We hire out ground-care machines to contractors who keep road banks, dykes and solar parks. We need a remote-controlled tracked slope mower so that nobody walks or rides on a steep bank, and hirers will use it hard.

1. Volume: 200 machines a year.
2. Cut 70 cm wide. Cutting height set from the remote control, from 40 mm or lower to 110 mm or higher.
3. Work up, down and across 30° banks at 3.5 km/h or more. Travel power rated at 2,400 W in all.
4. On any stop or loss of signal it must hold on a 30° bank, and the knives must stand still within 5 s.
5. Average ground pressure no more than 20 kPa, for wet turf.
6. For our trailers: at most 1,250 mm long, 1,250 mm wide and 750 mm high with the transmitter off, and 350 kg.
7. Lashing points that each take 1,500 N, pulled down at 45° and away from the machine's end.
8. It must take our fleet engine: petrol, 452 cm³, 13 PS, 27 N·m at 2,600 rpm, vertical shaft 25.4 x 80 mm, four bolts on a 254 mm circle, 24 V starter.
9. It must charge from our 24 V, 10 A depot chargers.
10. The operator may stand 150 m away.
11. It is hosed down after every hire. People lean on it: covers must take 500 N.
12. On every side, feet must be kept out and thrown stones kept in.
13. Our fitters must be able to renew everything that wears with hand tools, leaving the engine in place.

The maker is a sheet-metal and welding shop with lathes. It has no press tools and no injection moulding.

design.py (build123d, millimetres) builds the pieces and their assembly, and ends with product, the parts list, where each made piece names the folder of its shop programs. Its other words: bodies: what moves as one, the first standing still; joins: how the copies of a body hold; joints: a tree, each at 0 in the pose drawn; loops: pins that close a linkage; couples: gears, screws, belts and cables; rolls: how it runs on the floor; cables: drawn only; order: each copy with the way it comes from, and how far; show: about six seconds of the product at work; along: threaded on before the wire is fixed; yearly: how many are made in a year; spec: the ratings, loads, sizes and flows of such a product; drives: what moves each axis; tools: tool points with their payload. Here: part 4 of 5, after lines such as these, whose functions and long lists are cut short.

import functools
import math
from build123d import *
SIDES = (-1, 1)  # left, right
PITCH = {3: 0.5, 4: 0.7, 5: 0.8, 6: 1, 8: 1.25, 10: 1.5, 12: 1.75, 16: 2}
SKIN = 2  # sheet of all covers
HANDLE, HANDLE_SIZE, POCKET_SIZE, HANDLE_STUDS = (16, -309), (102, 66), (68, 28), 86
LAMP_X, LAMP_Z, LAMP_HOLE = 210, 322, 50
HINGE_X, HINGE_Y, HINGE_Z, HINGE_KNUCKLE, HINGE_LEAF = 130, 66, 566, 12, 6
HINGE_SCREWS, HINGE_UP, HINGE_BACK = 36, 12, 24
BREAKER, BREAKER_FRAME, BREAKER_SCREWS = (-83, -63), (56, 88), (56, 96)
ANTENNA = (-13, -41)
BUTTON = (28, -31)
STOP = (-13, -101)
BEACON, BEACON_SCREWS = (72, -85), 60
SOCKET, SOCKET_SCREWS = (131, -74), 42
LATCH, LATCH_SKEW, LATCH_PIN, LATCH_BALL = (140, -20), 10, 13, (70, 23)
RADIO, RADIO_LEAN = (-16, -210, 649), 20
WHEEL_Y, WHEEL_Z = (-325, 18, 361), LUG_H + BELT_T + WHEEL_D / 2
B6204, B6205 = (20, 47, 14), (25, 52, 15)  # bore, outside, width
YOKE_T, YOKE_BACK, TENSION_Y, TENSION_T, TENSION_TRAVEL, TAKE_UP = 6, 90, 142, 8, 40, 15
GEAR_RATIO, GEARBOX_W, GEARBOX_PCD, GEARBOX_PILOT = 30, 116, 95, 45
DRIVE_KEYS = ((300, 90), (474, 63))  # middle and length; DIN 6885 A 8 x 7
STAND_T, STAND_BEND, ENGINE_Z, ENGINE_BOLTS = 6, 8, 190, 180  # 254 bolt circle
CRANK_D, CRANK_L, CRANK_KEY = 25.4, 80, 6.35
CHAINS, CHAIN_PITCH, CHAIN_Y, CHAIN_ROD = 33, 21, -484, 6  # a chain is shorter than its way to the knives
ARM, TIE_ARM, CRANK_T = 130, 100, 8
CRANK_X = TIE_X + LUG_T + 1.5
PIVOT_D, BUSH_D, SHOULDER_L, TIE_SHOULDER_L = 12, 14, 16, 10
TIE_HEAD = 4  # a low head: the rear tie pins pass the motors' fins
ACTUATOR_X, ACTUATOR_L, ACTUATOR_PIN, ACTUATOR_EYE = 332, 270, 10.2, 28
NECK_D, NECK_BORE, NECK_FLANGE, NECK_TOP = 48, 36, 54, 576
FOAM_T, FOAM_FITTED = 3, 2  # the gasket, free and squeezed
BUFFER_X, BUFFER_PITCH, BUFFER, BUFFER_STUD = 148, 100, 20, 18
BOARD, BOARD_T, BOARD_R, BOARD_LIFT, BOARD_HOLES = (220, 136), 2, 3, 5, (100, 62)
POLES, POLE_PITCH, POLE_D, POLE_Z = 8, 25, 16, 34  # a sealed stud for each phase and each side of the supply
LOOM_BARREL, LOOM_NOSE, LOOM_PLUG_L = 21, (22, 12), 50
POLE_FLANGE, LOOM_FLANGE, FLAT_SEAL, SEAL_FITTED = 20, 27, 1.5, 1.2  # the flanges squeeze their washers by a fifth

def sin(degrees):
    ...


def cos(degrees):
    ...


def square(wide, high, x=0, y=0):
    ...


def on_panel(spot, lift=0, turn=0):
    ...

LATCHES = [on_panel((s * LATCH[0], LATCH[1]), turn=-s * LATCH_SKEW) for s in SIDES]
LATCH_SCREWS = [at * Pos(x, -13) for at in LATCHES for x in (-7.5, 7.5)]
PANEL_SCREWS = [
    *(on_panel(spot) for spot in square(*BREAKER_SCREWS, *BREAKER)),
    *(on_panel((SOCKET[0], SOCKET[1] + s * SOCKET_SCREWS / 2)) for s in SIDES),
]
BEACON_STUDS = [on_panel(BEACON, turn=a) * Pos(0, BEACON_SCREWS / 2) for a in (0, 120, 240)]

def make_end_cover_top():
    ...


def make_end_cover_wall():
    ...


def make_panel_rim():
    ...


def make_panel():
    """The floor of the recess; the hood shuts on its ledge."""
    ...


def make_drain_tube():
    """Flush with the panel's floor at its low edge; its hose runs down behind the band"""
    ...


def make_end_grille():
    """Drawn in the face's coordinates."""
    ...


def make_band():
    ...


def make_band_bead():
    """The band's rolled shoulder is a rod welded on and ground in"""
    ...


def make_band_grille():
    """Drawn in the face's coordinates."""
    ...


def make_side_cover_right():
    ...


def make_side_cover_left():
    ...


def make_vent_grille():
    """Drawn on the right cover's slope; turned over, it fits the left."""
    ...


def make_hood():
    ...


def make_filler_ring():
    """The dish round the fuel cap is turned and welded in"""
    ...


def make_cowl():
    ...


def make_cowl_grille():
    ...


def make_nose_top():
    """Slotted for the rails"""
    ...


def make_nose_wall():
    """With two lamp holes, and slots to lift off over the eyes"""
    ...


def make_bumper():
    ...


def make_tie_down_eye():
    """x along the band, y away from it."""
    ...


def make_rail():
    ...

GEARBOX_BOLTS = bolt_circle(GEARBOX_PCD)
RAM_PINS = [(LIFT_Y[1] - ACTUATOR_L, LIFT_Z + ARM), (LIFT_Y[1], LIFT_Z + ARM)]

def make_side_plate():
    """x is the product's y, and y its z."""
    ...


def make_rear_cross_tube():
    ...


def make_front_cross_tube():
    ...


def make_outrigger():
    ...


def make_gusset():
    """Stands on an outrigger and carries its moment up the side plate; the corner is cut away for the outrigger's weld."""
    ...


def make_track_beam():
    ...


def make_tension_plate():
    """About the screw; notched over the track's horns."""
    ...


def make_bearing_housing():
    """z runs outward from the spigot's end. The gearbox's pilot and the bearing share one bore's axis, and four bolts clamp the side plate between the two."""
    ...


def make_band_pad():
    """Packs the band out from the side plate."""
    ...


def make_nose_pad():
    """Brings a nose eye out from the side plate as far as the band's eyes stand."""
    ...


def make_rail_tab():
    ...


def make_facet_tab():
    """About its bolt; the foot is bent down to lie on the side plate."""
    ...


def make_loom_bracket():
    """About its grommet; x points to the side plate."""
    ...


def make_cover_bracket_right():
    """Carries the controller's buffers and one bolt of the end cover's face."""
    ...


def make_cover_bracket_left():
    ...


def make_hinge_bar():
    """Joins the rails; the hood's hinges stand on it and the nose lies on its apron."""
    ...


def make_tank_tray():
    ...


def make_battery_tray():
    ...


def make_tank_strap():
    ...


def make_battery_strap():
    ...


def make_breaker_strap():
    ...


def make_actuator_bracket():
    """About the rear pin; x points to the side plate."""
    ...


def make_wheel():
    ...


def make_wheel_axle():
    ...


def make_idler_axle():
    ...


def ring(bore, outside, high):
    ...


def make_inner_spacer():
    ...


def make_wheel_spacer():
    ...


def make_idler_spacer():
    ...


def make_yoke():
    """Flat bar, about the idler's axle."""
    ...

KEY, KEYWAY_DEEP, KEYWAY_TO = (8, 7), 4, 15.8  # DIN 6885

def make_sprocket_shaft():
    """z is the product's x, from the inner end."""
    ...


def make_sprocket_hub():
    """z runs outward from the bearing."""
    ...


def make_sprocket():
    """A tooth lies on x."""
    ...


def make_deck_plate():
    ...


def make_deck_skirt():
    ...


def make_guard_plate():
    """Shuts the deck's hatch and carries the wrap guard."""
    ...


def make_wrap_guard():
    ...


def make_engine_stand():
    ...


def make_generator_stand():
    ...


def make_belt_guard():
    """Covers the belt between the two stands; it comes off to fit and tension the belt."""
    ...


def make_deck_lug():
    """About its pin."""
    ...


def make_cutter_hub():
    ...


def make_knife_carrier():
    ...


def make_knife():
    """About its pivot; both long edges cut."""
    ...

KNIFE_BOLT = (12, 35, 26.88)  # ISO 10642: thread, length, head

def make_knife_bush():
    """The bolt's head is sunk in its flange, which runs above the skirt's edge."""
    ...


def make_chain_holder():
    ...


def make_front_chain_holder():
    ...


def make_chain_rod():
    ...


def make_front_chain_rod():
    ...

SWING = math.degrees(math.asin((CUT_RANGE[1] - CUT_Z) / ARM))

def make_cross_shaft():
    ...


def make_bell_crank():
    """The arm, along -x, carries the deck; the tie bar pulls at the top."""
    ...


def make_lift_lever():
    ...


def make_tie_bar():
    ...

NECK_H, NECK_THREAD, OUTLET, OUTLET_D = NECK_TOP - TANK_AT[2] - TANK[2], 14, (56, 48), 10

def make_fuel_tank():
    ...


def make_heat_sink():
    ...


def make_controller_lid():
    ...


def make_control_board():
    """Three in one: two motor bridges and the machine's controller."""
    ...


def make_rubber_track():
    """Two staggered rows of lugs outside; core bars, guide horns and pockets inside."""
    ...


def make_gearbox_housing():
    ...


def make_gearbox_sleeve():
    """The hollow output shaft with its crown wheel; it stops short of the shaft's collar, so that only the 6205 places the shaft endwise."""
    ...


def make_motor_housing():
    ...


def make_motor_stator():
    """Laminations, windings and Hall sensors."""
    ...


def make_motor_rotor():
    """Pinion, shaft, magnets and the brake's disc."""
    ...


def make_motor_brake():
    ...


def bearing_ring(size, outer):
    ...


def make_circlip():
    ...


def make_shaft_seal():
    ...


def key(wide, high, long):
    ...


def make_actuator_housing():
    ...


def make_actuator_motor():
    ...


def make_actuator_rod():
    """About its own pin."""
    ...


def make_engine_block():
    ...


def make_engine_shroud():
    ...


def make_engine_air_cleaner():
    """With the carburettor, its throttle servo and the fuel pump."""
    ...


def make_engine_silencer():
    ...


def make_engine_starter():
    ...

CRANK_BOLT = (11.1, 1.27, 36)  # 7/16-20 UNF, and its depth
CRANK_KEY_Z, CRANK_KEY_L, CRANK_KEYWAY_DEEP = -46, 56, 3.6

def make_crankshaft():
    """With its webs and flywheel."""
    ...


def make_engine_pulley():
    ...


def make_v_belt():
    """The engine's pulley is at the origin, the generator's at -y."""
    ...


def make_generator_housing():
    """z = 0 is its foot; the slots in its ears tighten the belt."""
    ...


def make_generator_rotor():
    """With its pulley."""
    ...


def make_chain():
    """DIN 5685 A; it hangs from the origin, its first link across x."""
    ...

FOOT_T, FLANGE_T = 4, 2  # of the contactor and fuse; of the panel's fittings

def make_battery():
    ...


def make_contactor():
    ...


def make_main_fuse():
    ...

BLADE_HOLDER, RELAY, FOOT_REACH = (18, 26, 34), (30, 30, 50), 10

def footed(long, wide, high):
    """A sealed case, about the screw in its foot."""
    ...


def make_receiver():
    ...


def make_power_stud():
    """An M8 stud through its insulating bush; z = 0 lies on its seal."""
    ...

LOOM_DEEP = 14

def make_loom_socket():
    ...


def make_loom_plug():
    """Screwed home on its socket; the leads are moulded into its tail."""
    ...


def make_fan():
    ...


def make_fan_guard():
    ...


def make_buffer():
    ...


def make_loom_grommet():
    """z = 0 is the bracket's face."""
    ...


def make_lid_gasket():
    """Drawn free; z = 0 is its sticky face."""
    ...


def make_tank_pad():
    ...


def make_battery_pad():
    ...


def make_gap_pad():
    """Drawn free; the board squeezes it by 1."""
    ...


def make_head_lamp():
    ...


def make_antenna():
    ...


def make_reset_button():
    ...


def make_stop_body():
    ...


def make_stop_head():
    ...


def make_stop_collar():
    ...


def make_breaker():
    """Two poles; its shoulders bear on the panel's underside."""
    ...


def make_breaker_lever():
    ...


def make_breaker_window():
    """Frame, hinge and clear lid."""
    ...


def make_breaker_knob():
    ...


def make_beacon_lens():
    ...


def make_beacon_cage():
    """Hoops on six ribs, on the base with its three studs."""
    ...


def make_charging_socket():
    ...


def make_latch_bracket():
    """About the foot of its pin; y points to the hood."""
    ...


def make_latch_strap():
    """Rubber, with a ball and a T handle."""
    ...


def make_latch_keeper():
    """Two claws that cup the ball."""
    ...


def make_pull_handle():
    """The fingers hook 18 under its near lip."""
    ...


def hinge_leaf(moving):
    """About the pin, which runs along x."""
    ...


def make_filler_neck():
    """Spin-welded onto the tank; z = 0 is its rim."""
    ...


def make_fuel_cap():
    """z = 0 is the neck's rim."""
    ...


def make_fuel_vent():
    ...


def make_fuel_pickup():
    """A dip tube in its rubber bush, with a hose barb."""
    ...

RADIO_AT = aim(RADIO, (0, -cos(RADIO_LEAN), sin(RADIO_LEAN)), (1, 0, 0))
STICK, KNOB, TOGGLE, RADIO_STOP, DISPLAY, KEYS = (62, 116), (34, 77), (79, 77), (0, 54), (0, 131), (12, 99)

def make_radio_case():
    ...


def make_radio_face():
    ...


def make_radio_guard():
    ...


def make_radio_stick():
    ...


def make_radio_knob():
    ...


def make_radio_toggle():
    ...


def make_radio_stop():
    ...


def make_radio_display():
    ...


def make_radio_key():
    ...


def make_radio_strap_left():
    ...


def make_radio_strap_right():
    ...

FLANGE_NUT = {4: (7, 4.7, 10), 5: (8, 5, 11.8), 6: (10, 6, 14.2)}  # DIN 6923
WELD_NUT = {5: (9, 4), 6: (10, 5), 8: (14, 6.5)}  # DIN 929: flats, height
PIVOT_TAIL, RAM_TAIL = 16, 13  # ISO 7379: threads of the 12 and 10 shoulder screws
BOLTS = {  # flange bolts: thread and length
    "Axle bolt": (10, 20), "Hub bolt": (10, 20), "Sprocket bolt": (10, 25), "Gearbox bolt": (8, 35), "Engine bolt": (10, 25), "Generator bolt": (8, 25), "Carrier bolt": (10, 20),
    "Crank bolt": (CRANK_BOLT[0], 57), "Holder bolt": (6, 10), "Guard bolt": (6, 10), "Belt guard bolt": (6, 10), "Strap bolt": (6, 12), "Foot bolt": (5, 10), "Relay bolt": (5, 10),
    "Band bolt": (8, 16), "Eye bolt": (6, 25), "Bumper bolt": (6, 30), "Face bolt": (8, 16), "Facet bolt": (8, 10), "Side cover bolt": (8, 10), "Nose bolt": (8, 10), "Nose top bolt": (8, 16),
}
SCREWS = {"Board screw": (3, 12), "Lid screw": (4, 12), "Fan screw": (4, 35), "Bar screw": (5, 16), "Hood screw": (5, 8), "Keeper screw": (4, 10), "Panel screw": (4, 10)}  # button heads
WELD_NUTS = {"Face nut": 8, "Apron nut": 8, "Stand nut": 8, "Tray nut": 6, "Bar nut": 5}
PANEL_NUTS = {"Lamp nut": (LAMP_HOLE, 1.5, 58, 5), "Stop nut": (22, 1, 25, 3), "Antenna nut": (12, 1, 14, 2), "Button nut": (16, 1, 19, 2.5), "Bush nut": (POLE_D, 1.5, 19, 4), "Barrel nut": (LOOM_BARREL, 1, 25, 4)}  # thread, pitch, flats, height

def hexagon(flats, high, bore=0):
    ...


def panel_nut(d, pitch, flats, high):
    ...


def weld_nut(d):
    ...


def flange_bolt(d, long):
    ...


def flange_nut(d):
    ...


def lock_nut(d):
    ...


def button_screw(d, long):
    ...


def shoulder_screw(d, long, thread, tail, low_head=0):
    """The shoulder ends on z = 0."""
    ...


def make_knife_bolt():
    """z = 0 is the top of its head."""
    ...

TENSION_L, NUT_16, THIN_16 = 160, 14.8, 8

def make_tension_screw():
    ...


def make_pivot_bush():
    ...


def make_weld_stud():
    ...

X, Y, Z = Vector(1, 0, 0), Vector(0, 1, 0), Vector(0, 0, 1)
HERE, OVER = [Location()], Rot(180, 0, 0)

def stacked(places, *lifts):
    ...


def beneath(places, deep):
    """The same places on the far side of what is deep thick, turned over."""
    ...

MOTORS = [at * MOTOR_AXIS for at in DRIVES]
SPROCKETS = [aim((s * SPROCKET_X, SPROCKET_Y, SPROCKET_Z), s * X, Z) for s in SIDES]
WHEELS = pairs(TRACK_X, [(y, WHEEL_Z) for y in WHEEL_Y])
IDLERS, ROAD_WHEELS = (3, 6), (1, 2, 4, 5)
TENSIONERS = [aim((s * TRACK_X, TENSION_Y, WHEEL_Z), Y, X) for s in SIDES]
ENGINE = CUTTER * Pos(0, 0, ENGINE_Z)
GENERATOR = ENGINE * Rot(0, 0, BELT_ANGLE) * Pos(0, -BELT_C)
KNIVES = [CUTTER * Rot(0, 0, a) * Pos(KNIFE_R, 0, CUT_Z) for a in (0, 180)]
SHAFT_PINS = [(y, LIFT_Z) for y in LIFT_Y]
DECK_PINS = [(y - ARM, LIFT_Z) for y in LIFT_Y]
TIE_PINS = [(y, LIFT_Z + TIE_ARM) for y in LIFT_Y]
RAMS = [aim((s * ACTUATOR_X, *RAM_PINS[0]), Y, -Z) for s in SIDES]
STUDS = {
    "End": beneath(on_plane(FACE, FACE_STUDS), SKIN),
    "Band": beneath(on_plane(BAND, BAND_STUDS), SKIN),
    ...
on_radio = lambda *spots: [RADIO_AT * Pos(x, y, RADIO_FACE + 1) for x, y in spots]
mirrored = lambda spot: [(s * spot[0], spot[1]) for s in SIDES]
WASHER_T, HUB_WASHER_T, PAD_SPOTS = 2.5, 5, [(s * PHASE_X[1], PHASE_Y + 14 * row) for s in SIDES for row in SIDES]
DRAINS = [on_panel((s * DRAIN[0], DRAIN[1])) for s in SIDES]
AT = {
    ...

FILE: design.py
    # panel
    "Drain tube": DRAINS,

    "Panel nut": beneath([*PANEL_SCREWS, *LATCH_SCREWS], SKIN),
    "Panel screw": stacked([*PANEL_SCREWS, *LATCH_SCREWS], FLANGE_T),
    **{name: [on_panel(BREAKER)] for name in ("Breaker", "Breaker lever", "Breaker window", "Breaker knob")},
    **{name: [on_panel(STOP)] for name in ("Stop body", "Stop head", "Stop collar")},
    **{name: [on_panel(BEACON)] for name in ("Beacon lens", "Beacon cage")},
    "Breaker strap": beneath([on_panel(BREAKER)], SKIN),
    "Antenna": [on_panel(ANTENNA)],
    "Reset button": [on_panel(BUTTON)],
    "Charging socket": [on_panel(SOCKET)],
    **{f"{name} nut": beneath([on_panel(spot)], SKIN) for name, spot in (("Stop", STOP), ("Antenna", ANTENNA), ("Button", BUTTON))},
    "Beacon nut": beneath(BEACON_STUDS, SKIN),
    # transmitter
    **{name: [RADIO_AT] for name in ("Radio case", "Radio face", "Radio guard")},
    "Radio stick": on_radio(*mirrored(STICK)),
    "Radio knob": on_radio(*mirrored(KNOB)),
    "Radio toggle": on_radio(*mirrored(TOGGLE)),
    "Radio stop": on_radio(RADIO_STOP),
    "Radio display": on_radio(DISPLAY),
    "Radio key": on_radio(*mirrored(KEYS), (0, KEYS[1])),
    "Radio strap left": HERE,
    "Radio strap right": HERE,
}


def copies(name, piece):
    return [place * piece for place in AT[name]]


if __name__ == "__main__":
    washer, stud, bush, pivot_pin, thin_nut = ring(10.5, 30, WASHER_T), make_weld_stud(), make_pivot_bush(), shoulder_screw(PIVOT_D, SHOULDER_L, 10, PIVOT_TAIL), hexagon(16, 5, 10)
    shim, short_pad, blade_fuse, relay = ring(PIVOT_D, 18, 1), make_tank_pad(), footed(*BLADE_HOLDER), footed(*RELAY)
    assembly = Compound(children=[
        *copies("Side plate", make_side_plate()),  # Side plate
        *copies("Rear cross tube", make_rear_cross_tube()),  # Rear cross tube
        *copies("Front cross tube", make_front_cross_tube()),  # Front cross tube
        *copies("Rail", make_rail()),  # Rail
        *copies("Outrigger", make_outrigger()),  # Outrigger
        *copies("Gusset", make_gusset()),  # Gusset
        *copies("Track beam", make_track_beam()),  # Track beam
        *copies("Tension plate", make_tension_plate()),  # Tension plate
        *copies("Bearing housing", make_bearing_housing()),  # Bearing housing
        *copies("Band pad", make_band_pad()),  # Band pad
        *copies("Nose pad", make_nose_pad()),  # Nose pad
        *copies("Rail tab", make_rail_tab()),  # Rail tab
        *copies("Facet tab", make_facet_tab()),  # Facet tab
        *copies("Cover bracket left", make_cover_bracket_left()),  # Cover bracket left
        *copies("Cover bracket right", make_cover_bracket_right()),  # Cover bracket right
        *copies("Hinge bar", make_hinge_bar()),  # Hinge bar
        *copies("Tank tray", make_tank_tray()),  # Tank tray
        *copies("Battery tray", make_battery_tray()),  # Battery tray
        *copies("Actuator bracket", make_actuator_bracket()),  # Actuator bracket
        *copies("Loom bracket", make_loom_bracket()),  # Loom bracket
        *copies("Loom grommet", make_loom_grommet()),  # Loom grommet
        *copies("Face nut", weld_nut(WELD_NUTS["Face nut"])),  # Face nut
        *copies("Apron nut", weld_nut(WELD_NUTS["Apron nut"])),  # Apron nut
        *copies("Bar nut", weld_nut(WELD_NUTS["Bar nut"])),  # Bar nut
        *copies("Tray nut", weld_nut(WELD_NUTS["Tray nut"])),  # Tray nut
        *copies("Wheel", make_wheel()),  # Wheel
        *copies("Wheel bearing outer", bearing_ring(B6204, True)),  # Wheel bearing outer
        *copies("Wheel bearing inner", bearing_ring(B6204, False)),  # Wheel bearing inner
        *copies("Inner spacer", make_inner_spacer()),  # Inner spacer
        *copies("Wheel spacer", make_wheel_spacer()),  # Wheel spacer
        *copies("Idler spacer", make_idler_spacer()),  # Idler spacer
        *copies("Wheel axle", make_wheel_axle()),  # Wheel axle
        *copies("Idler axle", make_idler_axle()),  # Idler axle
        *copies("Axle washer", washer),  # Axle washer
        *copies("Axle bolt", flange_bolt(*BOLTS["Axle bolt"])),  # Axle bolt
        *copies("Yoke", make_yoke()),  # Yoke
        *copies("Yoke nut", hexagon(24, NUT_16, 16)),  # Yoke nut
        *copies("Tension screw", make_tension_screw()),  # Tension screw
        *copies("Thrust nut", hexagon(24, NUT_16, 16)),  # Thrust nut
        *copies("Jam nut", hexagon(24, THIN_16, 16)),  # Jam nut
        *copies("Track", make_rubber_track()),  # Track
        *copies("Gearbox housing", make_gearbox_housing()),  # Gearbox housing
        *copies("Gearbox sleeve", make_gearbox_sleeve()),  # Gearbox sleeve
        *copies("Motor housing", make_motor_housing()),  # Motor housing
        *copies("Motor stator", make_motor_stator()),  # Motor stator
        *copies("Motor rotor", make_motor_rotor()),  # Motor rotor
        *copies("Motor brake", make_motor_brake()),  # Motor brake
        *copies("Gearbox bolt", flange_bolt(*BOLTS["Gearbox bolt"])),  # Gearbox bolt
        *copies("Sprocket shaft", make_sprocket_shaft()),  # Sprocket shaft
        *copies("Gearbox key", key(*KEY, DRIVE_KEYS[0][1])),  # Gearbox key
        *copies("Hub key", key(*KEY, DRIVE_KEYS[1][1])),  # Hub key
        *copies("Shaft bearing inner", bearing_ring(B6205, False)),  # Shaft bearing inner
        *copies("Shaft bearing outer", bearing_ring(B6205, True)),  # Shaft bearing outer
        *copies("Circlip", make_circlip()),  # Circlip
        *copies("Shaft seal", make_shaft_seal()),  # Shaft seal
        *copies("Sprocket hub", make_sprocket_hub()),  # Sprocket hub
        *copies("Hub washer", ring(13, 35, HUB_WASHER_T)),  # Hub washer
        *copies("Hub bolt", flange_bolt(*BOLTS["Hub bolt"])),  # Hub bolt
        *copies("Sprocket", make_sprocket()),  # Sprocket
        *copies("Sprocket bolt", flange_bolt(*BOLTS["Sprocket bolt"])),  # Sprocket bolt
        *copies("Deck plate", make_deck_plate()),  # Deck plate
        *copies("Deck skirt", make_deck_skirt()),  # Deck skirt
        *copies("Guard plate", make_guard_plate()),  # Guard plate
        *copies("Wrap guard", make_wrap_guard()),  # Wrap guard
        *copies("Guard bolt", flange_bolt(*BOLTS["Guard bolt"])),  # Guard bolt
        *copies("Engine stand", make_engine_stand()),  # Engine stand
        *copies("Generator stand", make_generator_stand()),  # Generator stand
        *copies("Stand nut", weld_nut(WELD_NUTS["Stand nut"])),  # Stand nut
        *copies("Deck lug", make_deck_lug()),  # Deck lug
        *copies("Engine block", make_engine_block()),  # Engine block
        *copies("Engine shroud", make_engine_shroud()),  # Engine shroud
        *copies("Air cleaner", make_engine_air_cleaner()),  # Air cleaner
        *copies("Silencer", make_engine_silencer()),  # Silencer
        *copies("Starter", make_engine_starter()),  # Starter
        *copies("Crankshaft", make_crankshaft()),  # Crankshaft
        *copies("Engine bolt", flange_bolt(*BOLTS["Engine bolt"])),  # Engine bolt
        *copies("Crank key", key(CRANK_KEY, CRANK_KEY, CRANK_KEY_L)),  # Crank key
        *copies("Engine pulley", make_engine_pulley()),  # Engine pulley
        *copies("V-belt", make_v_belt()),  # V-belt
        *copies("Generator housing", make_generator_housing()),  # Generator housing
        *copies("Generator rotor", make_generator_rotor()),  # Generator rotor
        *copies("Generator bolt", flange_bolt(*BOLTS["Generator bolt"])),  # Generator bolt
        *copies("Belt guard", make_belt_guard()),  # Belt guard
        *copies("Belt guard bolt", flange_bolt(*BOLTS["Belt guard bolt"])),  # Belt guard bolt
        *copies("Start relay", relay),  # Start relay
        *copies("Run relay", relay),  # Run relay
        *copies("Relay bolt", flange_bolt(*BOLTS["Relay bolt"])),  # Relay bolt
        *copies("Cutter hub", make_cutter_hub()),  # Cutter hub
        *copies("Knife carrier", make_knife_carrier()),  # Knife carrier
        *copies("Carrier bolt", flange_bolt(*BOLTS["Carrier bolt"])),  # Carrier bolt
        *copies("Crank bolt", flange_bolt(*BOLTS["Crank bolt"])),  # Crank bolt
        *copies("Knife", make_knife()),  # Knife
        *copies("Knife bush", make_knife_bush()),  # Knife bush
        *copies("Knife bolt", make_knife_bolt()),  # Knife bolt
        *copies("Knife nut", lock_nut(12)),  # Knife nut
        *copies("Chain holder", make_chain_holder()),  # Chain holder
        *copies("Chain rod", make_chain_rod()),  # Chain rod
        *copies("Chain", make_chain()),  # Chain
        *copies("Holder bolt", flange_bolt(*BOLTS["Holder bolt"])),  # Holder bolt
        *copies("Front chain holder", make_front_chain_holder()),  # Front chain holder
        *copies("Front chain rod", make_front_chain_rod()),  # Front chain rod
        *copies("Cross shaft", make_cross_shaft()),  # Cross shaft
        *copies("Bell crank", make_bell_crank()),  # Bell crank
        *copies("Lift lever", make_lift_lever()),  # Lift lever
        *copies("Tie bar", make_tie_bar()),  # Tie bar
        *copies("Deck bush", bush),  # Deck bush
        *copies("Tie bush", bush),  # Tie bush
        *copies("Shaft bush", bush),  # Shaft bush
        *copies("Deck pin", pivot_pin),  # Deck pin
        *copies("Tie pin", shoulder_screw(PIVOT_D, TIE_SHOULDER_L, 10, PIVOT_TAIL, TIE_HEAD)),  # Tie pin
        *copies("Shaft pin", pivot_pin),  # Shaft pin
        *copies("Deck pin nut", thin_nut),  # Deck pin nut
        *copies("Tie pin nut", thin_nut),  # Tie pin nut
        *copies("Deck shim", shim),  # Deck shim
        *copies("Shaft shim", shim),  # Shaft shim
        *copies("Actuator housing", make_actuator_housing()),  # Actuator housing
        *copies("Actuator motor", make_actuator_motor()),  # Actuator motor
        *copies("Actuator rod", make_actuator_rod()),  # Actuator rod
        *copies("Actuator pin", shoulder_screw(10, ACTUATOR_EYE + 2, 8, RAM_TAIL)),  # Actuator pin
        *copies("Actuator nut", lock_nut(8)),  # Actuator nut
        *copies("Fuel tank", make_fuel_tank()),  # Fuel tank
        *copies("Filler neck", make_filler_neck()),  # Filler neck
        *copies("Fuel cap", make_fuel_cap()),  # Fuel cap
        *copies("Fuel vent", make_fuel_vent()),  # Fuel vent
        *copies("Fuel pickup", make_fuel_pickup()),  # Fuel pickup
        *copies("Tank strap", make_tank_strap()),  # Tank strap
        *copies("Tank pad", short_pad),  # Tank pad
        *copies("Battery", make_battery()),  # Battery
        *copies("Battery strap", make_battery_strap()),  # Battery strap
        *copies("Battery pad", make_battery_pad()),  # Battery pad
        *copies("Leg pad", short_pad),  # Leg pad
        *copies("Strap bolt", flange_bolt(*BOLTS["Strap bolt"])),  # Strap bolt
        *copies("Contactor", make_contactor()),  # Contactor
        *copies("Main fuse", make_main_fuse()),  # Main fuse
        *copies("Receiver", make_receiver()),  # Receiver
        *copies("Charge fuse", blade_fuse),  # Charge fuse
        *copies("Logic fuse", blade_fuse),  # Logic fuse
        *copies("Foot bolt", flange_bolt(*BOLTS["Foot bolt"])),  # Foot bolt
        *copies("Heat sink", make_heat_sink()),  # Heat sink
        *copies("Gap pad", make_gap_pad()),  # Gap pad
        *copies("Board spacer", ring(3.2, 6, BOARD_LIFT)),  # Board spacer
        *copies("Control board", make_control_board()),  # Control board
        *copies("Board screw", button_screw(*SCREWS["Board screw"])),  # Board screw
        *copies("Controller lid", make_controller_lid()),  # Controller lid
        *copies("Lid gasket", make_lid_gasket()),  # Lid gasket
        *copies("Power stud", make_power_stud()),  # Power stud
        *copies("Bush seal", ring(POLE_D, POLE_FLANGE, FLAT_SEAL)),  # Bush seal
        *copies("Bush nut", panel_nut(*PANEL_NUTS["Bush nut"])),  # Bush nut
        *copies("Loom socket", make_loom_socket()),  # Loom socket
        *copies("Barrel seal", ring(LOOM_BARREL, LOOM_FLANGE, FLAT_SEAL)),  # Barrel seal
        *copies("Barrel nut", panel_nut(*PANEL_NUTS["Barrel nut"])),  # Barrel nut
        *copies("Loom plug", make_loom_plug()),  # Loom plug
        *copies("Lid spacer", ring(4.3, 8, FOAM_FITTED)),  # Lid spacer
        *copies("Lid screw", button_screw(*SCREWS["Lid screw"])),  # Lid screw
        *copies("Buffer", make_buffer()),  # Buffer
        *copies("Sink nut", flange_nut(6)),  # Sink nut
        *copies("Buffer nut", flange_nut(6)),  # Buffer nut
        *copies("End cover top", make_end_cover_top()),  # End cover top
        *copies("End cover wall", make_end_cover_wall()),  # End cover wall
        *copies("Panel rim", make_panel_rim()),  # Panel rim
        *copies("Panel", make_panel()),  # Panel
        *copies("Drain tube", make_drain_tube()),  # Drain tube
        *copies("Band", make_band()),  # Band
        *copies("Band bead", make_band_bead()),  # Band bead
        *copies("Side cover left", make_side_cover_left()),  # Side cover left
        *copies("Side cover right", make_side_cover_right()),  # Side cover right
        *copies("Hood", make_hood()),  # Hood
        *copies("Cowl", make_cowl()),  # Cowl
        *copies("Nose top", make_nose_top()),  # Nose top
        *copies("Nose wall", make_nose_wall()),  # Nose wall
        *copies("End grille", make_end_grille()),  # End grille
        *copies("Band grille", make_band_grille()),  # Band grille
        *copies("Vent grille", make_vent_grille()),  # Vent grille
        *copies("Cowl grille", make_cowl_grille()),  # Cowl grille
        *copies("End stud", stud),  # End stud
        *copies("Band stud", stud),  # Band stud
        *copies("Vent stud", stud),  # Vent stud
        *copies("Cowl stud", stud),  # Cowl stud
        *copies("Breaker stud", stud),  # Breaker stud
        *copies("End nut", flange_nut(5)),  # End nut
        *copies("Band nut", flange_nut(5)),  # Band nut
        *copies("Vent nut", flange_nut(5)),  # Vent nut
        *copies("Cowl nut", flange_nut(5)),  # Cowl nut
        *copies("Breaker nut", flange_nut(5)),  # Breaker nut
        *copies("Fan", make_fan()),  # Fan
        *copies("Fan guard", make_fan_guard()),  # Fan guard
        *copies("Fan screw", button_screw(*SCREWS["Fan screw"])),  # Fan screw
        *copies("Fan nut", flange_nut(4)),  # Fan nut
        *copies("Band bolt", flange_bolt(*BOLTS["Band bolt"])),  # Band bolt
        *copies("Tie-down eye", make_tie_down_eye()),  # Tie-down eye
        *copies("Eye bolt", flange_bolt(*BOLTS["Eye bolt"])),  # Eye bolt
        *copies("Bumper", make_bumper()),  # Bumper
        *copies("Bumper bolt", flange_bolt(*BOLTS["Bumper bolt"])),  # Bumper bolt
        *copies("Face bolt", flange_bolt(*BOLTS["Face bolt"])),  # Face bolt
        *copies("Facet bolt", flange_bolt(*BOLTS["Facet bolt"])),  # Facet bolt
        *copies("Side cover bolt", flange_bolt(*BOLTS["Side cover bolt"])),  # Side cover bolt
        *copies("Nose bolt", flange_bolt(*BOLTS["Nose bolt"])),  # Nose bolt
        *copies("Nose top bolt", flange_bolt(*BOLTS["Nose top bolt"])),  # Nose top bolt
        *copies("Head lamp", make_head_lamp()),  # Head lamp
        *copies("Lamp nut", panel_nut(*PANEL_NUTS["Lamp nut"])),  # Lamp nut
        *copies("Filler ring", make_filler_ring()),  # Filler ring
        *copies("Pull handle", make_pull_handle()),  # Pull handle
        *copies("Handle nut", flange_nut(4)),  # Handle nut
        *copies("Fixed hinge leaf", hinge_leaf(False)),  # Fixed hinge leaf
        *copies("Hood hinge leaf", hinge_leaf(True)),  # Hood hinge leaf
        *copies("Bar screw", button_screw(*SCREWS["Bar screw"])),  # Bar screw
        *copies("Hood screw", button_screw(*SCREWS["Hood screw"])),  # Hood screw
        *copies("Latch bracket", make_latch_bracket()),  # Latch bracket
        *copies("Latch strap", make_latch_strap()),  # Latch strap
        *copies("Latch keeper", make_latch_keeper()),  # Latch keeper
        *copies("Keeper screw", button_screw(*SCREWS["Keeper screw"])),  # Keeper screw
        *copies("Keeper nut", flange_nut(4)),  # Keeper nut
        *copies("Panel nut", flange_nut(4)),  # Panel nut
        *copies("Panel screw", button_screw(*SCREWS["Panel screw"])),  # Panel screw
        *copies("Breaker", make_breaker()),  # Breaker
        *copies("Breaker lever", make_breaker_lever()),  # Breaker lever
        *copies("Breaker window", make_breaker_window()),  # Breaker window
        *copies("Breaker knob", make_breaker_knob()),  # Breaker knob
        *copies("Stop body", make_stop_body()),  # Stop body
        *copies("Stop head", make_stop_head()),  # Stop head
        *copies("Stop collar", make_stop_collar()),  # Stop collar
        *copies("Beacon lens", make_beacon_lens()),  # Beacon lens
        *copies("Beacon cage", make_beacon_cage()),  # Beacon cage
        *copies("Breaker strap", make_breaker_strap()),  # Breaker strap
        *copies("Antenna", make_antenna()),  # Antenna
        *copies("Reset button", make_reset_button()),  # Reset button
        *copies("Charging socket", make_charging_socket()),  # Charging socket
        *copies("Stop nut", panel_nut(*PANEL_NUTS["Stop nut"])),  # Stop nut
        *copies("Antenna nut", panel_nut(*PANEL_NUTS["Antenna nut"])),  # Antenna nut
        *copies("Button nut", panel_nut(*PANEL_NUTS["Button nut"])),  # Button nut
        *copies("Beacon nut", flange_nut(4)),  # Beacon nut
        *copies("Radio case", make_radio_case()),  # Radio case
        *copies("Radio face", make_radio_face()),  # Radio face
        *copies("Radio guard", make_radio_guard()),  # Radio guard
        *copies("Radio stick", make_radio_stick()),  # Radio stick
        *copies("Radio knob", make_radio_knob()),  # Radio knob
        *copies("Radio toggle", make_radio_toggle()),  # Radio toggle
        *copies("Radio stop", make_radio_stop()),  # Radio stop
        *copies("Radio display", make_radio_display()),  # Radio display
        *copies("Radio key", make_radio_key()),  # Radio key
        *copies("Radio strap left", make_radio_strap_left()),  # Radio strap left
        *copies("Radio strap right", make_radio_strap_right()),  # Radio strap right
    ])


# ---------------------------------------------------------------- product
def some(name, *numbers):
    return [f"{name}-{k}" for k in numbers]


def every(*names):
    return [f"{name}-{k + 1}" for name in names for k in range(len(AT[name]))]


def nth(k, *names):
    return [f"{name}-{k}" for name in names]


def thread(male, d, start, end, pitch=None):
    """Along z, or between two points."""
    start, end = (p if isinstance(p, tuple) else (0, 0, p) for p in (start, end))
    return {"male": male, "d": d, "pitch": pitch or PITCH[d], "from": start, "to": end}


def made(material, finish, *names, **more):
    return {name: {"folder": name.lower().replace(" ", "_").replace("-", "_"), "material": material, "finish": finish, **more} for name in names}


def bought(what, *names, **more):
    return {name: {"bought": what, **more} for name in names}


def unit(what, parts):
    """A bought unit; each part has its material, finish and grams."""
    return {name: {"bought": what, "material": material, "finish": finish, "grams": grams, **(more[0] if more else {})} for name, (material, finish, grams, *more) in parts.items()}


def flange_bolt_entry(d, long):
    size = f"M{d} x {long}, class 8.8" if d in PITCH else "7/16-20 UNF x 2 1/4, grade 8"
    return {"bought": f"serrated hex flange bolt {size}, zinc plated, DIN 6921", **BOLT_STEEL, "threads": [thread(True, d, 0, -long, PITCH.get(d, CRANK_BOLT[1]))]}


RED, SLATE, PALE, BLACK = "#d8281c paint", "#3c4856 paint", "#c4ccd6 paint", "#17181a paint"
S235, S355, DC01, C45, WEAR = "mild steel S235", "structural steel S355", "steel DC01", "steel C45", "wear steel 450 HB"
BOLT_STEEL = {"material": "steel, class 8.8", "finish": "zinc steel"}
DARK, RUBBER = "#1b1c1f plastic", "black rubber"
FRAME_PIECES = ("Rear cross tube", "Front cross tube", "Rail", "Outrigger", "Gusset", "Tension plate", "Band pad", "Nose pad", "Rail tab", "Facet tab", "Cover bracket left", "Cover bracket right", "Hinge bar", "Tank tray",
                "Battery tray", "Loom bracket")
DECK_PIECES = ("Deck plate", "Deck skirt", "Engine stand", "Generator stand", "Deck lug")
GEARMOTOR = {
    "Gearbox housing": ("aluminium", "#8d949b paint", 3400, {"threads": [thread(False, 8, (x, y, 0), (x, y, -18)) for x, y in GEARBOX_BOLTS]}),
    "Gearbox sleeve": ("steel", "steel", 2100),
    "Motor housing": ("aluminium", BLACK, 1300),
    "Motor stator": ("steel and copper", "copper", 3800),
    "Motor rotor": ("steel", "steel", 1800),
    "Motor brake": ("steel", BLACK, 1700),
}
ENGINE_PARTS = {
    "Engine block": ("aluminium", "aluminium", 14500, {"threads": [thread(False, 10, (x, y, 0), (x, y, 26)) for x, y in square(ENGINE_BOLTS, ENGINE_BOLTS)]}),
    "Engine shroud": ("PP", DARK, 1600),
    "Air cleaner": ("PP", DARK, 1400),
    "Silencer": ("steel", "blackened steel", 2400),
    "Starter": ("steel", BLACK, 2100),
    "Crankshaft": ("steel", "steel", 11000, {"threads": [thread(False, CRANK_BOLT[0], -CRANK_L, CRANK_BOLT[2] - CRANK_L, CRANK_BOLT[1])]}),
}
ACTUATOR = {"Actuator housing": ("aluminium", "aluminium", 900), "Actuator motor": ("steel", BLACK, 700), "Actuator rod": ("stainless steel", "stainless steel", 500)}
BREAKER_PARTS = {"Breaker": ("PA6", "#e8e8e4 plastic", 240), "Breaker lever": ("PA6", "#1f78d0 plastic", 4)}
WINDOW_PARTS = {"Breaker window": ("PC", "clear", 30), "Breaker knob": ("PA6", "#4a4f57 plastic", 2)}
STOP_PARTS = {"Stop body": ("PA6", DARK, 45, {"threads": [thread(True, 22, 0, -14, 1)]}), "Stop head": ("PA6", "#e0202c plastic", 15)}
BEACON_PARTS = {
    "Beacon cage": ("steel", "#eeeeee paint", 110, {"threads": [thread(True, 4, (BEACON_SCREWS / 2 * cos(a), BEACON_SCREWS / 2 * sin(a), 0), (BEACON_SCREWS / 2 * cos(a), BEACON_SCREWS / 2 * sin(a), -10)) for a in (90, 210, 330)]}),
    "Beacon lens": ("PC", "#ffb400 plastic", 50),
}
RADIO_PARTS = {
    "Radio case": ("PA6-GF30", "#ee3220 plastic", 780), "Radio face": ("PC", "#22262c plastic", 25), "Radio guard": ("PA6-GF30", "#23262c plastic", 240), "Radio stick": ("rubber", RUBBER, 35),
    "Radio knob": ("ABS", DARK, 4), "Radio toggle": ("brass", "chrome", 12), "Radio stop": ("PA6", "#d81640 plastic", 12), "Radio display": ("glass", "#b4c4d0 plastic", 8), "Radio key": ("silicone", "#e87078 plastic", 0.1),
    "Radio strap left": ("fabric", DARK, 15), "Radio strap right": ("fabric", DARK, 15),
}

PIECES = {
    **made(S355, RED, "Side plate", "Track beam", "Bearing housing", "Actuator bracket"),
    **made(S235, RED, *FRAME_PIECES),
    **made(S235, BLACK, *DECK_PIECES, "Guard plate", "Wrap guard", "Chain holder", "Front chain holder", "Chain rod", "Front chain rod", "Bumper", "Tie-down eye", "Tank strap", "Battery strap", "Breaker strap"),
    **made(S355, BLACK, "Cross shaft", "Bell crank", "Lift lever", "Tie bar", "Knife carrier"),
    **made(S235, "zinc steel", "Yoke", "Inner spacer", "Wheel spacer", "Idler spacer"),
    **made(C45, "zinc steel", "Wheel axle", "Idler axle", "Sprocket hub", "Cutter hub"),
    **made(C45, "blackened steel", "Sprocket shaft", "Knife bush"),
    **made(WEAR, BLACK, "Sprocket", "Knife"),
    **made("PA6", DARK, "Wheel"),
    **made(DC01, SLATE, "End cover top", "End cover wall", "Panel rim", "Panel", "Side cover left", "Side cover right", "Hood", "Nose top", "Nose wall"),
    **made(S235, SLATE, "Filler ring", "Drain tube"),
    **made(DC01, PALE, "Band"),
    **made(S235, PALE, "Band bead"),
    **made(DC01, RED, "End grille", "Band grille", "Vent grille", "Cowl grille"),
    **made("ASA", "#b4c0ce plastic", "Cowl"),
    **made("HDPE", DARK, "Fuel tank"),
    **made("aluminium 6063-T6", "aluminium", "Heat sink"),
    **made("ASA", DARK, "Controller lid"),
    **made("FR4", "green", "Control board"),
    **made(DC01, BLACK, "Belt guard"),
    **unit("rubber track 150 x 60 x 35, endless belt with steel cords", {"Track": ("rubber", RUBBER, 13000)}),
    **unit("brushless motor 24 V 1200 W with hypoid gearbox 30:1, hollow shaft 25, Hall sensors, spring brake 10 Nm 25 W", GEARMOTOR),
    **unit("petrol engine, four-stroke motor of 452 cm3, 13 PS, vertical shaft 25.4 x 80, 24 V electric start, magneto with kill lead", ENGINE_PARTS),
    **unit("permanent-magnet generator 28 V 2 kW with A pulley 71; its regulator brakes it at rated current unless its run input is live", {"Generator housing": ("aluminium", "aluminium", 4200), "Generator rotor": ("steel", "steel", 3000)}),
    **unit("V-belt pulley SPA 140, bore 25.4 with keyway", {"Engine pulley": ("cast iron", "blackened steel", 1450)}),
    **unit("cogged V-belt AX, 13 x 8, inside length 850", {"V-belt": ("rubber", RUBBER, 95, {"flexible": True})}),
    **unit("linear actuator 24 V 3000 N, stroke 100, self-locking lead screw, limit switches, potentiometer, IP66", ACTUATOR),
    **unit("sealed lead-acid battery 12 V 35 Ah", {"Battery": ("ABS", DARK, 10500)}),
    **unit("DC contactor 200 A, 24 V coil", {"Contactor": ("PA6-GF30", DARK, 430)}),
    **unit("fuse 150 A in covered holder", {"Main fuse": ("PA6-GF30", DARK, 110)}),
    **unit("blade fuse 7.5 A in sealed holder with foot", {"Logic fuse": ("PA6", DARK, 18)}),
    **unit("blade fuse 15 A in sealed holder with foot", {"Charge fuse": ("PA6", DARK, 18)}),
    **unit("sealed relay 24 V 40 A, one NO contact, with 20 A fuse and foot", {"Start relay": ("PA6", DARK, 55)}),
    **unit("sealed relay 24 V 20 A, one changeover contact, with foot", {"Run relay": ("PA6", DARK, 45)}),
    **unit("radio receiver 2.4 GHz, paired with the transmitter, IP67, SMA socket, 5 V, serial output with fail-safe", {"Receiver": ("ABS", DARK, 120)}),
    **unit("feed-through terminal M8 150 A, IP67, with lug nuts and boot, M16 bush", {"Power stud": ("brass", DARK, 35, {"threads": [thread(True, POLE_D, 0, -11, 1.5)]})}),
    **unit("coded panel socket, 15 poles 5 A, IP68, M21 barrel", {"Loom socket": ("PA6", DARK, 18, {"threads": [thread(True, LOOM_BARREL, 0, -LOOM_DEEP, 1), thread(True, LOOM_NOSE[0], 4, LOOM_NOSE[1], 1)]})}),
    **unit("coded plug, 15 poles 5 A, IP68, moulded on its leads, M22 ring", {"Loom plug": ("PA6", DARK, 30, {"threads": [thread(False, LOOM_NOSE[0], 4, LOOM_NOSE[1], 1)]})}),
    **unit("axial fan 120 x 120 x 25, 24 V 4 W, 135 m3/h", {"Fan": ("PBT-GF30", DARK, 150)}),
    **unit("wire finger guard 120, holes on a 105 square", {"Fan guard": ("steel", "chrome", 32)}),
    **unit("LED lamp 24 V 6 W, 50 mm barrel", {"Head lamp": ("PC", "#f2f2ea plastic", 90, {"threads": [thread(True, LAMP_HOLE, 0, -20, 1.5)]})}),
    **unit("DC circuit breaker, two poles, 125 A", BREAKER_PARTS),
    **unit("clear hinged window for a two-pole breaker, IP67, with its gasket and knob", WINDOW_PARTS),
    **unit("emergency stop switch, 22 mm barrel, 38 mm mushroom, twist release, two NC contacts, IP67 with gasket", STOP_PARTS),
    **unit("guard collar for a 22 mm stop button", {"Stop collar": ("PA6", "#f6c400 plastic", 16)}),
    **unit("LED beacon 24 V 3 W, IP67, with base gasket and wire guard", BEACON_PARTS),
    **unit("puck antenna 2.4 GHz, M12 stud with gasket, coaxial lead with SMA plug", {"Antenna": ("ABS", "#3a3f48 plastic", 35, {"threads": [thread(True, 12, 0, -16, 1)]})}),
    **unit("stainless push button 16 mm, 1 NO, IP67 with O-ring", {"Reset button": ("stainless steel", "stainless steel", 18, {"threads": [thread(True, 16, 0, -14, 1)]})}),
    **unit("charging socket 24 V 10 A, three poles, with gasket and rubber cap", {"Charging socket": ("PA6", DARK, 22)}),
    **unit("radio transmitter 2.4 GHz with two sticks, display, stop button, guard and strap", RADIO_PARTS),
    **unit("rubber T-handle draw latch with bracket", {"Latch bracket": ("stainless steel", "stainless steel", 30), "Latch strap": ("rubber", RUBBER, 35)}),
    **unit("keeper for a T-handle draw latch", {"Latch keeper": ("stainless steel", "stainless steel", 30)}),
    **unit("recessed pull handle 102 x 66, undercut grip, with two M4 studs", {"Pull handle": ("stainless steel", "stainless steel", 150, {"threads": [thread(True, 4, (s * HANDLE_STUDS / 2, 0, 0), (s * HANDLE_STUDS / 2, 0, -10)) for s in SIDES]})}),
    **unit("stainless torque hinge 54 wide, 5 Nm, one leaf tapped M5", {
        "Fixed hinge leaf": ("stainless steel", "stainless steel", 95),
        "Hood hinge leaf": ("stainless steel", "stainless steel", 50, {"threads": [thread(False, 5, (s * HINGE_SCREWS / 2, HINGE_KNUCKLE / 2, HINGE_UP), (s * HINGE_SCREWS / 2, HINGE_KNUCKLE / 2 - HINGE_LEAF, HINGE_UP)) for s in SIDES]})}),
    **unit("spin-weld filler neck 48 x 3, 110 long", {"Filler neck": ("HDPE", DARK, 85, {"threads": [thread(True, NECK_D, 0, -NECK_THREAD - 4, 3)]})}),
    **unit("vented fuel cap 48 x 3 with NBR seal", {"Fuel cap": ("PA6", DARK, 35, {"threads": [thread(False, NECK_D, -NECK_THREAD, 0, 3)]}), "Fuel vent": ("brass", "#d8cfa0 plastic", 4)}),
    **unit("fuel pickup tube with barbed NBR bush", {"Fuel pickup": ("rubber NBR", RUBBER, 9)}),
    **unit("link chain DIN5685-A 5 x 21, three links, zinc plated", {"Chain": ("steel", "zinc steel", 32)}),
    **unit("rubber buffer mount 20 x 20 M6, two studs 18 mm", {"Buffer": ("rubber", RUBBER, 24, {"threads": [thread(True, 6, 0, -BUFFER_STUD), thread(True, 6, BUFFER, BUFFER + BUFFER_STUD)]})}),
    **unit("flat sealing washer 16 x 20 x 1.5, EPDM", {"Bush seal": ("rubber", RUBBER, 0.2)}),
    **unit("flat sealing washer 21 x 27 x 1.5, EPDM", {"Barrel seal": ("rubber", RUBBER, 0.4)}),
    **unit("push-in rubber grommet, hole 40, bore 32, sheet 4", {"Loom grommet": ("rubber", RUBBER, 6)}),
    **unit("self-adhesive closed-cell EPDM foam strip 6 x 3, 800 long", {"Lid gasket": ("foam", RUBBER, 3)}),
    **unit("self-adhesive EPDM foam strip 25 x 6, 138 long", dict.fromkeys(("Tank pad", "Leg pad"), ("foam", RUBBER, 3))),
    **unit("self-adhesive EPDM foam strip 25 x 6, 380 long", {"Battery pad": ("foam", RUBBER, 9)}),
    **unit("thermal gap pad 70 x 12 x 6, 5 W/mK", {"Gap pad": ("silicone", "#7e94b4 plastic", 15)}),
    **unit("rotary shaft seal 40 x 52 x 7, type A, nbr", {"Shaft seal": ("rubber NBR", RUBBER, 12)}),
    **bought("BEARING 6204 2RS", "Wheel bearing outer", "Wheel bearing inner"),
    **bought("BEARING 6205 2RS", "Shaft bearing outer", "Shaft bearing inner"),
    **bought("bore circlip DIN 472 52 x 2, groove 55 x 2.15", "Circlip", material="spring steel", finish="blackened steel", flexible=True),
    **bought("flanged composite bush 12 x 14 x 9, flange 20", "Deck bush", "Tie bush", "Shaft bush", material="steel", finish="bronze"),
    # The shaft pins, the tension screws and the button screws that have no serrated nut, are set with threadlocker.
    **bought("shoulder screw 12 x 16, M10, ISO 7379, 12.9", "Deck pin", "Shaft pin", material="steel, class 12.9", finish="blackened steel", threads=[thread(True, 10, 0, -PIVOT_TAIL)]),
    **bought("low-head shoulder screw 12 x 10, M10, head 18 x 4, shoulder and thread as ISO 7379, 10.9", "Tie pin", material="steel, class 10.9", finish="blackened steel", threads=[thread(True, 10, 0, -PIVOT_TAIL)]),
    **bought("shim ring 12 x 18 x 1, steel, DIN 988", "Deck shim", "Shaft shim", material="steel", finish="steel"),
    **bought("shoulder screw 10 x 30, M8, ISO 7379, 12.9", "Actuator pin", material="steel, class 12.9", finish="blackened steel", threads=[thread(True, 8, 0, -RAM_TAIL)]),
    **{name: {"bought": f"parallel key DIN6885 A 8 x 7 x {long}, steel C45", "material": C45, "finish": "steel"} for name, (_, long) in zip(("Gearbox key", "Hub key"), DRIVE_KEYS)},
    **bought("parallel key 6.35 x 6.35 x 56, steel C45", "Crank key", material=C45, finish="steel"),
    **bought("large or penny washer ISO7093 M10, 30 x 2.5, zinc steel", "Axle washer", material="steel", finish="zinc steel"),
    **bought("hardened thick washer DIN 6340 M12, 35 x 5, zinc steel", "Hub washer", material="steel", finish="zinc steel"),
    **bought("aluminium round spacer M3 x 5, plain, outside 6", "Board spacer", material="aluminium", finish="aluminium"),
    **bought("aluminium round spacer M4 x 2, plain, outside 8", "Lid spacer", material="aluminium", finish="aluminium"),

    **bought("weld stud M5 x 10, ISO 13918 PT, steel 4.8, copper plated", *(f"{name} stud" for name in STUDS), material="steel", finish="copper", threads=[thread(True, 5, 1, 10)]),
    **bought("serrated flange nut M5, class 8, zinc plated, DIN 6923", *(f"{name} nut" for name in STUDS), **BOLT_STEEL, threads=[thread(False, 5, 0, FLANGE_NUT[5][1])]),
    **bought("serrated flange nut M4, class 8, zinc plated", "Fan nut", "Handle nut", "Beacon nut", "Keeper nut", "Panel nut", **BOLT_STEEL, threads=[thread(False, 4, 0, FLANGE_NUT[4][1])]),
    **bought("serrated flange nut M6, class 8, zinc plated, DIN 6923", "Sink nut", "Buffer nut", **BOLT_STEEL, threads=[thread(False, 6, 0, FLANGE_NUT[6][1])]),
    **{name: {"bought": f"hexagon weld nut M{d}, DIN 929, plain steel", "material": S235, "finish": BLACK if name == "Stand nut" else RED, "threads": [thread(False, d, 0, WELD_NUT[d][1])]} for name, d in WELD_NUTS.items()},
    **bought("hexagon weld nut M16, DIN 929, plain steel", "Yoke nut", material=S235, finish="zinc steel", threads=[thread(False, 16, 0, NUT_16)]),
    **bought(f"ISO4017 M16x{TENSION_L}", "Tension screw"),
    **bought("ISO4032 M16", "Thrust nut"),
    **bought("ISO4035 M16", "Jam nut"),
    **bought("ISO4035 M10", "Deck pin nut", "Tie pin nut"),
    **bought("ISO10642 M{}x{}".format(*KNIFE_BOLT), "Knife bolt"),
    **bought("ISO7040 M12", "Knife nut"),
    **bought("ISO7040 M8", "Actuator nut"),
    **{name: flange_bolt_entry(*size) for name, size in BOLTS.items()},
    **{name: {"bought": f"ISO7380 M{d}x{long}"} for name, (d, long) in SCREWS.items()},
    **{name: {"bought": f"thin panel nut M{d}x{pitch}, hexagon {flats}, {high} thick, brass", "material": "brass", "finish": "nickel", "threads": [thread(False, d, 0, high, pitch)]} for name, (d, pitch, flats, high) in PANEL_NUTS.items()},
}

# Bodies and joints
HANDS = {1: "left", 2: "right"}
WHEEL_NAMES = [f"{hand} {place} wheel" for hand in HANDS.values() for place in ("rear", "road", "front")]
both_ends = lambda name, k: some(name, 2 * k - 1, 2 * k)
four = lambda name, k: some(name, *range(4 * k - 3, 4 * k + 1))
BODIES = {
    "frame": every("Side plate"),
    "deck": every(*DECK_PIECES, "Stand nut", "Guard plate", "Wrap guard", "Guard bolt", *list(ENGINE_PARTS)[:-1], "Engine bolt", "V-belt", "Generator housing", "Generator bolt", "Belt guard", "Belt guard bolt", "Start relay", "Run relay", "Relay bolt", "Chain holder", "Front chain holder", "Chain rod", "Front chain rod", "Chain", "Holder bolt", "Deck pin", "Deck pin nut", "Deck shim"),
    "cutter": every("Crankshaft", "Crank key", "Engine pulley", "Cutter hub", "Knife carrier", "Carrier bolt", "Crank bolt", "Knife bush", "Knife bolt", "Knife nut"),
    "generator": every("Generator rotor"),
    "hood": every("Hood", "Filler ring", "Cowl", "Cowl grille", "Cowl stud", "Cowl nut", "Pull handle", "Handle nut", "Hood hinge leaf", "Hood screw", "Latch keeper", "Keeper screw", "Keeper nut"),
    "transmitter": every(*RADIO_PARTS),
    **{name: [f"Wheel-{k}", *both_ends("Wheel bearing outer", k)] for k, name in enumerate(WHEEL_NAMES, 1)},
}
for k, end in ((1, "rear"), (2, "front")):
    BODIES[f"{end} cranks"] = [f"Cross shaft-{k}", *(copy for name in ("Bell crank", "Deck bush", "Tie bush", "Shaft pin") for copy in some(name, k, k + 2)), *both_ends("Shaft shim", k), *both_ends("Shaft shim", k + 2)]
BODIES["front cranks"] += every("Lift lever")
for k, hand in HANDS.items():
    idler = IDLERS[k - 1]
    BODIES |= {
        f"{hand} sprocket": nth(k, "Sprocket", "Sprocket shaft", "Sprocket hub", "Gearbox sleeve", "Gearbox key", "Hub key", "Shaft bearing inner", "Hub washer", "Hub bolt") + four("Sprocket bolt", k),
        f"{hand} rotor": nth(k, "Motor rotor"),
        f"{hand} yoke": [*nth(k, "Yoke", "Yoke nut", "Tension screw", "Jam nut", "Idler axle"), f"Inner spacer-{idler}", *both_ends("Idler spacer", k), *(copy for name in ("Wheel bearing inner", "Axle washer", "Axle bolt") for copy in both_ends(name, idler))],
        f"{hand} thrust nut": nth(k, "Thrust nut"),
        f"{hand} tie bar": [f"Tie bar-{k}", *both_ends("Tie pin", k), *both_ends("Tie pin nut", k)],
        f"{hand} actuator": [*nth(k, "Actuator housing", "Actuator motor"), *nth(2 * k - 1, "Actuator pin", "Actuator nut")],
        f"{hand} ram": [f"Actuator rod-{k}", *nth(2 * k, "Actuator pin", "Actuator nut")],
        f"{hand} latch": nth(k, "Latch strap"),
        f"{hand} knife": nth(3 - k, "Knife"),
    }


def joint(kind, moves, on, at, axis, **more):
    return {"name": moves, "type": kind, "on": on, "moves": moves, "at": at.position if isinstance(at, Location) else at, "axis": axis, **more}


RAM_RANGE = [round(math.hypot(ACTUATOR_L + s * ARM * sin(SWING), ARM * (1 - cos(SWING))) - ACTUATOR_L, 1) for s in SIDES]
HOOD_OPEN, LATCH_OPEN = 125.5, 110
NUT_RUN = WHEEL_Y[2] - YOKE_BACK - TENSION_Y - TENSION_T - 2 * NUT_16  # from the tension plate to the yoke's nut
JOINTS = [
    joint("hinge", "front cranks", "frame", (0, *SHAFT_PINS[1]), -X),
    joint("hinge", "rear cranks", "frame", (0, *SHAFT_PINS[0]), -X),
    joint("hinge", "deck", "front cranks", (0, *DECK_PINS[1]), X),
    joint("hinge", "cutter", "deck", ENGINE, -Z),
    joint("hinge", "generator", "deck", GENERATOR, -Z),
    joint("hinge", "hood", "frame", (0, HINGE_Y, HINGE_Z), -X, range=[0, HOOD_OPEN], holds_by=nth(1, "Fixed hinge leaf", "Hood hinge leaf"), after={f"{hand} latch": LATCH_OPEN for hand in HANDS.values()}),
    joint("slide", "transmitter", "hood", RADIO, Z, range=[0, 60], loose=True),
]
for (k, hand), s in zip(HANDS.items(), SIDES):
    JOINTS += [
        joint("hinge", f"{hand} sprocket", "frame", SPROCKETS[k - 1], -X),
        joint("hinge", f"{hand} rotor", "frame", MOTORS[k - 1], -Y),
        # The screw is fast in the yoke. Thrust nut and jam nut clamp the tension plate between them, and the axle's bolts clamp the cheeks on the yoke.
        # With these loosened the yoke backs off 40 to free the track; slot and screw have 15 more for a stretched one
        joint("slide", f"{hand} yoke", "frame", WHEELS[3 * k - 1], Y, range=[-TENSION_TRAVEL, 0], after={f"{hand} thrust nut": 360 * TENSION_TRAVEL / PITCH[16]}),
        joint("screw", f"{hand} thrust nut", f"{hand} yoke", TENSIONERS[k - 1], Y, pitch=PITCH[16], range=[0, 360 * NUT_RUN / PITCH[16]]),
        *(joint("hinge", WHEEL_NAMES[n - 1], f"{hand} yoke" if n in IDLERS else "frame", WHEELS[n - 1], -X) for n in range(3 * k - 2, 3 * k + 1)),
        joint("hinge", f"{hand} tie bar", "front cranks", (s * CRANK_X, *TIE_PINS[1]), X),
        joint("hinge", f"{hand} actuator", "frame", RAMS[k - 1], X),
        joint("slide", f"{hand} ram", f"{hand} actuator", RAMS[k - 1], Y, range=RAM_RANGE),
        joint("hinge", f"{hand} knife", "cutter", KNIVES[2 - k], Z),
        # The rubber strap is drawn shut; a hand stretches it to lift its ball out of the keeper
        joint("hinge", f"{hand} latch", "frame", LATCHES[k - 1] * Pos(0, 0, LATCH_PIN), Plane(LATCHES[k - 1]).x_dir, range=[0, LATCH_OPEN], holds_by=nth(k, "Latch strap", "Latch keeper")),
    ]
LOOPS = [{"between": ["deck", "rear cranks"], "at": (0, *DECK_PINS[0]), "axis": X}]
COUPLES = [{"follows": "generator", "drive": "cutter", "between": ["Generator rotor-1", "Engine pulley-1"], "belt": "V-belt-1"}]
DRIVEN = [{"joint": "cutter", "by": ["Engine block-1", "Crankshaft-1"], "rated": 27, "peak": 30, "speed": 2600 * 6}]
for (k, hand), s in zip(HANDS.items(), SIDES):
    LOOPS += [
        {"between": [f"{hand} tie bar", "rear cranks"], "at": (s * CRANK_X, *TIE_PINS[0]), "axis": X},
        {"between": [f"{hand} ram", "front cranks"], "at": (s * ACTUATOR_X, *RAM_PINS[1]), "axis": X},
    ]
    COUPLES += [
        {"follows": f"{hand} rotor", "drive": f"{hand} sprocket", "ratio": GEAR_RATIO, "between": nth(k, "Motor rotor", "Gearbox sleeve"), "unit": True},
        *({"follows": WHEEL_NAMES[n - 1], "drive": f"{hand} sprocket", "between": [f"Wheel-{n}", f"Sprocket-{k}"], "belt": f"Track-{k}"} for n in range(3 * k - 2, 3 * k + 1)),
    ]
    DRIVEN += [
        {"joint": f"{hand} sprocket", "by": nth(k, "Motor stator", "Motor rotor"), "rated": 105, "peak": 210, "speed": 103 * 6, "brake": True},
        # The actuator has no brake: its self-locking screw holds the deck
        {"joint": f"{hand} ram", "by": nth(k, "Actuator housing", "Actuator rod"), "rated": 3000, "peak": 3000, "speed": 7, "brake": True},
    ]


# Joins: MIG fillets in the frame, deck and cranks; TIG seams, ground flush, in the covers; studs by capacitor discharge
def joined(how, parts, hosts):
    """Parts shared out evenly among their hosts, in order."""
    return [[part, hosts[k * len(hosts) // len(parts)], how] for k, part in enumerate(parts)]


SIDE_PLATES, RAILS = every("Side plate"), every("Rail")
JOINS = [
    *([tube, other, "weld"] for tube in every("Rear cross tube", "Front cross tube") for other in SIDE_PLATES + RAILS),
    *(join for name in ("Outrigger", "Gusset", "Band pad", "Nose pad", "Facet tab", "Actuator bracket", "Loom bracket") for join in joined("weld", every(name), SIDE_PLATES)),
    *(join for name in ("Outrigger", "Tension plate") for join in joined("weld", every(name), every("Track beam"))),
    *joined("weld", every("Gusset"), every("Outrigger")),
    *joined("weld", every("Rail tab"), RAILS),
    *joined("weld", every("Cover bracket left", "Cover bracket right"), RAILS),
    *joined("weld", RAILS, ["Hinge bar-1"]),
    *joined("weld", [*SIDE_PLATES, "Front cross tube-1"], ["Battery tray-1"]),
    ["Tank tray-1", "Rear cross tube-1", "weld"],
    *joined("weld", every("Face nut"), every("Cover bracket left", "Cover bracket right")),
    *joined("weld", every("Apron nut", "Bar nut"), ["Hinge bar-1"]),
    *joined("weld", every("Tray nut"), every("Tank tray", "Battery tray")),
    *joined("weld", every("Stand nut"), ["Generator stand-1"]),
    ["Wrap guard-1", "Guard plate-1", "weld"],
    *joined("weld", every("Yoke nut"), every("Yoke")),
    *joined("weld", every(*DECK_PIECES[1:]), ["Deck plate-1"]),
    *joined("weld", some("Bell crank", 1, 3, 2, 4), every("Cross shaft")),
    *joined("weld", every("Lift lever"), ["Cross shaft-2"]),
    *joined("weld", ["End cover wall-1", "Panel rim-1"], ["End cover top-1"]),
    ["Panel-1", "Panel rim-1", "weld"],
    *joined("weld", every("Drain tube"), ["Panel-1"]),
    ["Band bead-1", "Band-1", "weld"],
    ["Filler ring-1", "Hood-1", "weld"],
    ["Nose wall-1", "Nose top-1", "weld"],
    *joined("weld", every("End stud"), ["End cover wall-1"]),
    *joined("weld", every("Band stud"), ["Band-1"]),
    *joined("weld", every("Vent stud"), ["Side cover left-1", "Side cover right-1"]),
    *joined("weld", every("Cowl stud"), ["Hood-1"]),
    *joined("weld", every("Breaker stud"), ["Panel-1"]),
    ["Cowl grille-1", "Cowl-1", "glue"],
    *joined("press", every("Wheel bearing outer"), every("Wheel")),
    *joined("press", every("Shaft bearing inner"), every("Sprocket shaft")),
    *joined("press", every("Shaft seal"), every("Bearing housing")),
    *joined("press", every("Deck bush"), every("Bell crank")),
    *joined("press", every("Tie bush"), every("Bell crank")),
    *joined("press", every("Shaft bush"), SIDE_PLATES),
    ["Filler neck-1", "Fuel tank-1", "weld"],  # spin-welded
    ["Fuel pickup-1", "Fuel tank-1", "snap"],
    *joined("snap", every("Loom grommet"), every("Loom bracket")),
    ["Lid gasket-1", "Controller lid-1", "glue"],
    *(join for what in ("Tank", "Battery") for join in joined("glue", every(f"{what} pad"), [f"{what} strap-1", f"{what} tray-1", f"{what} tray-1"])),
    *joined("glue", every("Leg pad"), every("Tank strap", "Battery strap")),
    *joined("glue", every("Gap pad"), ["Heat sink-1"]),
    *joined("weld", every("Chain rod", "Front chain rod"), every("Chain holder", "Front chain holder")),  # only tacked at their ends
    *joined("linked", every("Chain")[:CHAINS], ["Chain rod-1"]),
    *joined("linked", every("Chain")[CHAINS:], ["Front chain rod-1"]),
    ["Beacon lens-1", "Beacon cage-1", "glue"],  # the beacon comes with its lens fixed in the base
]


# Order of assembly
def put(what, way=None, travel=60):
    return [{"put": what, **({"from": way, "travel": travel} if way else {})}]


def moved(what, *path):
    return [{"put": what, "path": path}]


def fit(name, *numbers, travel=60, way=1):
    """Copies that come in along their own z, those of one direction together."""
    steps = {}
    for k in numbers or range(1, len(AT[name]) + 1):
        steps.setdefault(tuple(round(way * v, 5) for v in Plane(AT[name][k - 1]).z_dir), []).append(f"{name}-{k}")
    return [step for along, what in steps.items() for step in put(what, along, travel)]


def group(name, *steps):
    return [{"group": name, "steps": [step for some_steps in steps for step in some_steps]}]


def laid_in(what, how):
    # The tracks and the belt are endless: they are laid over their wheels slack and then tensioned
    return [{"put": what, "in_place": how}]
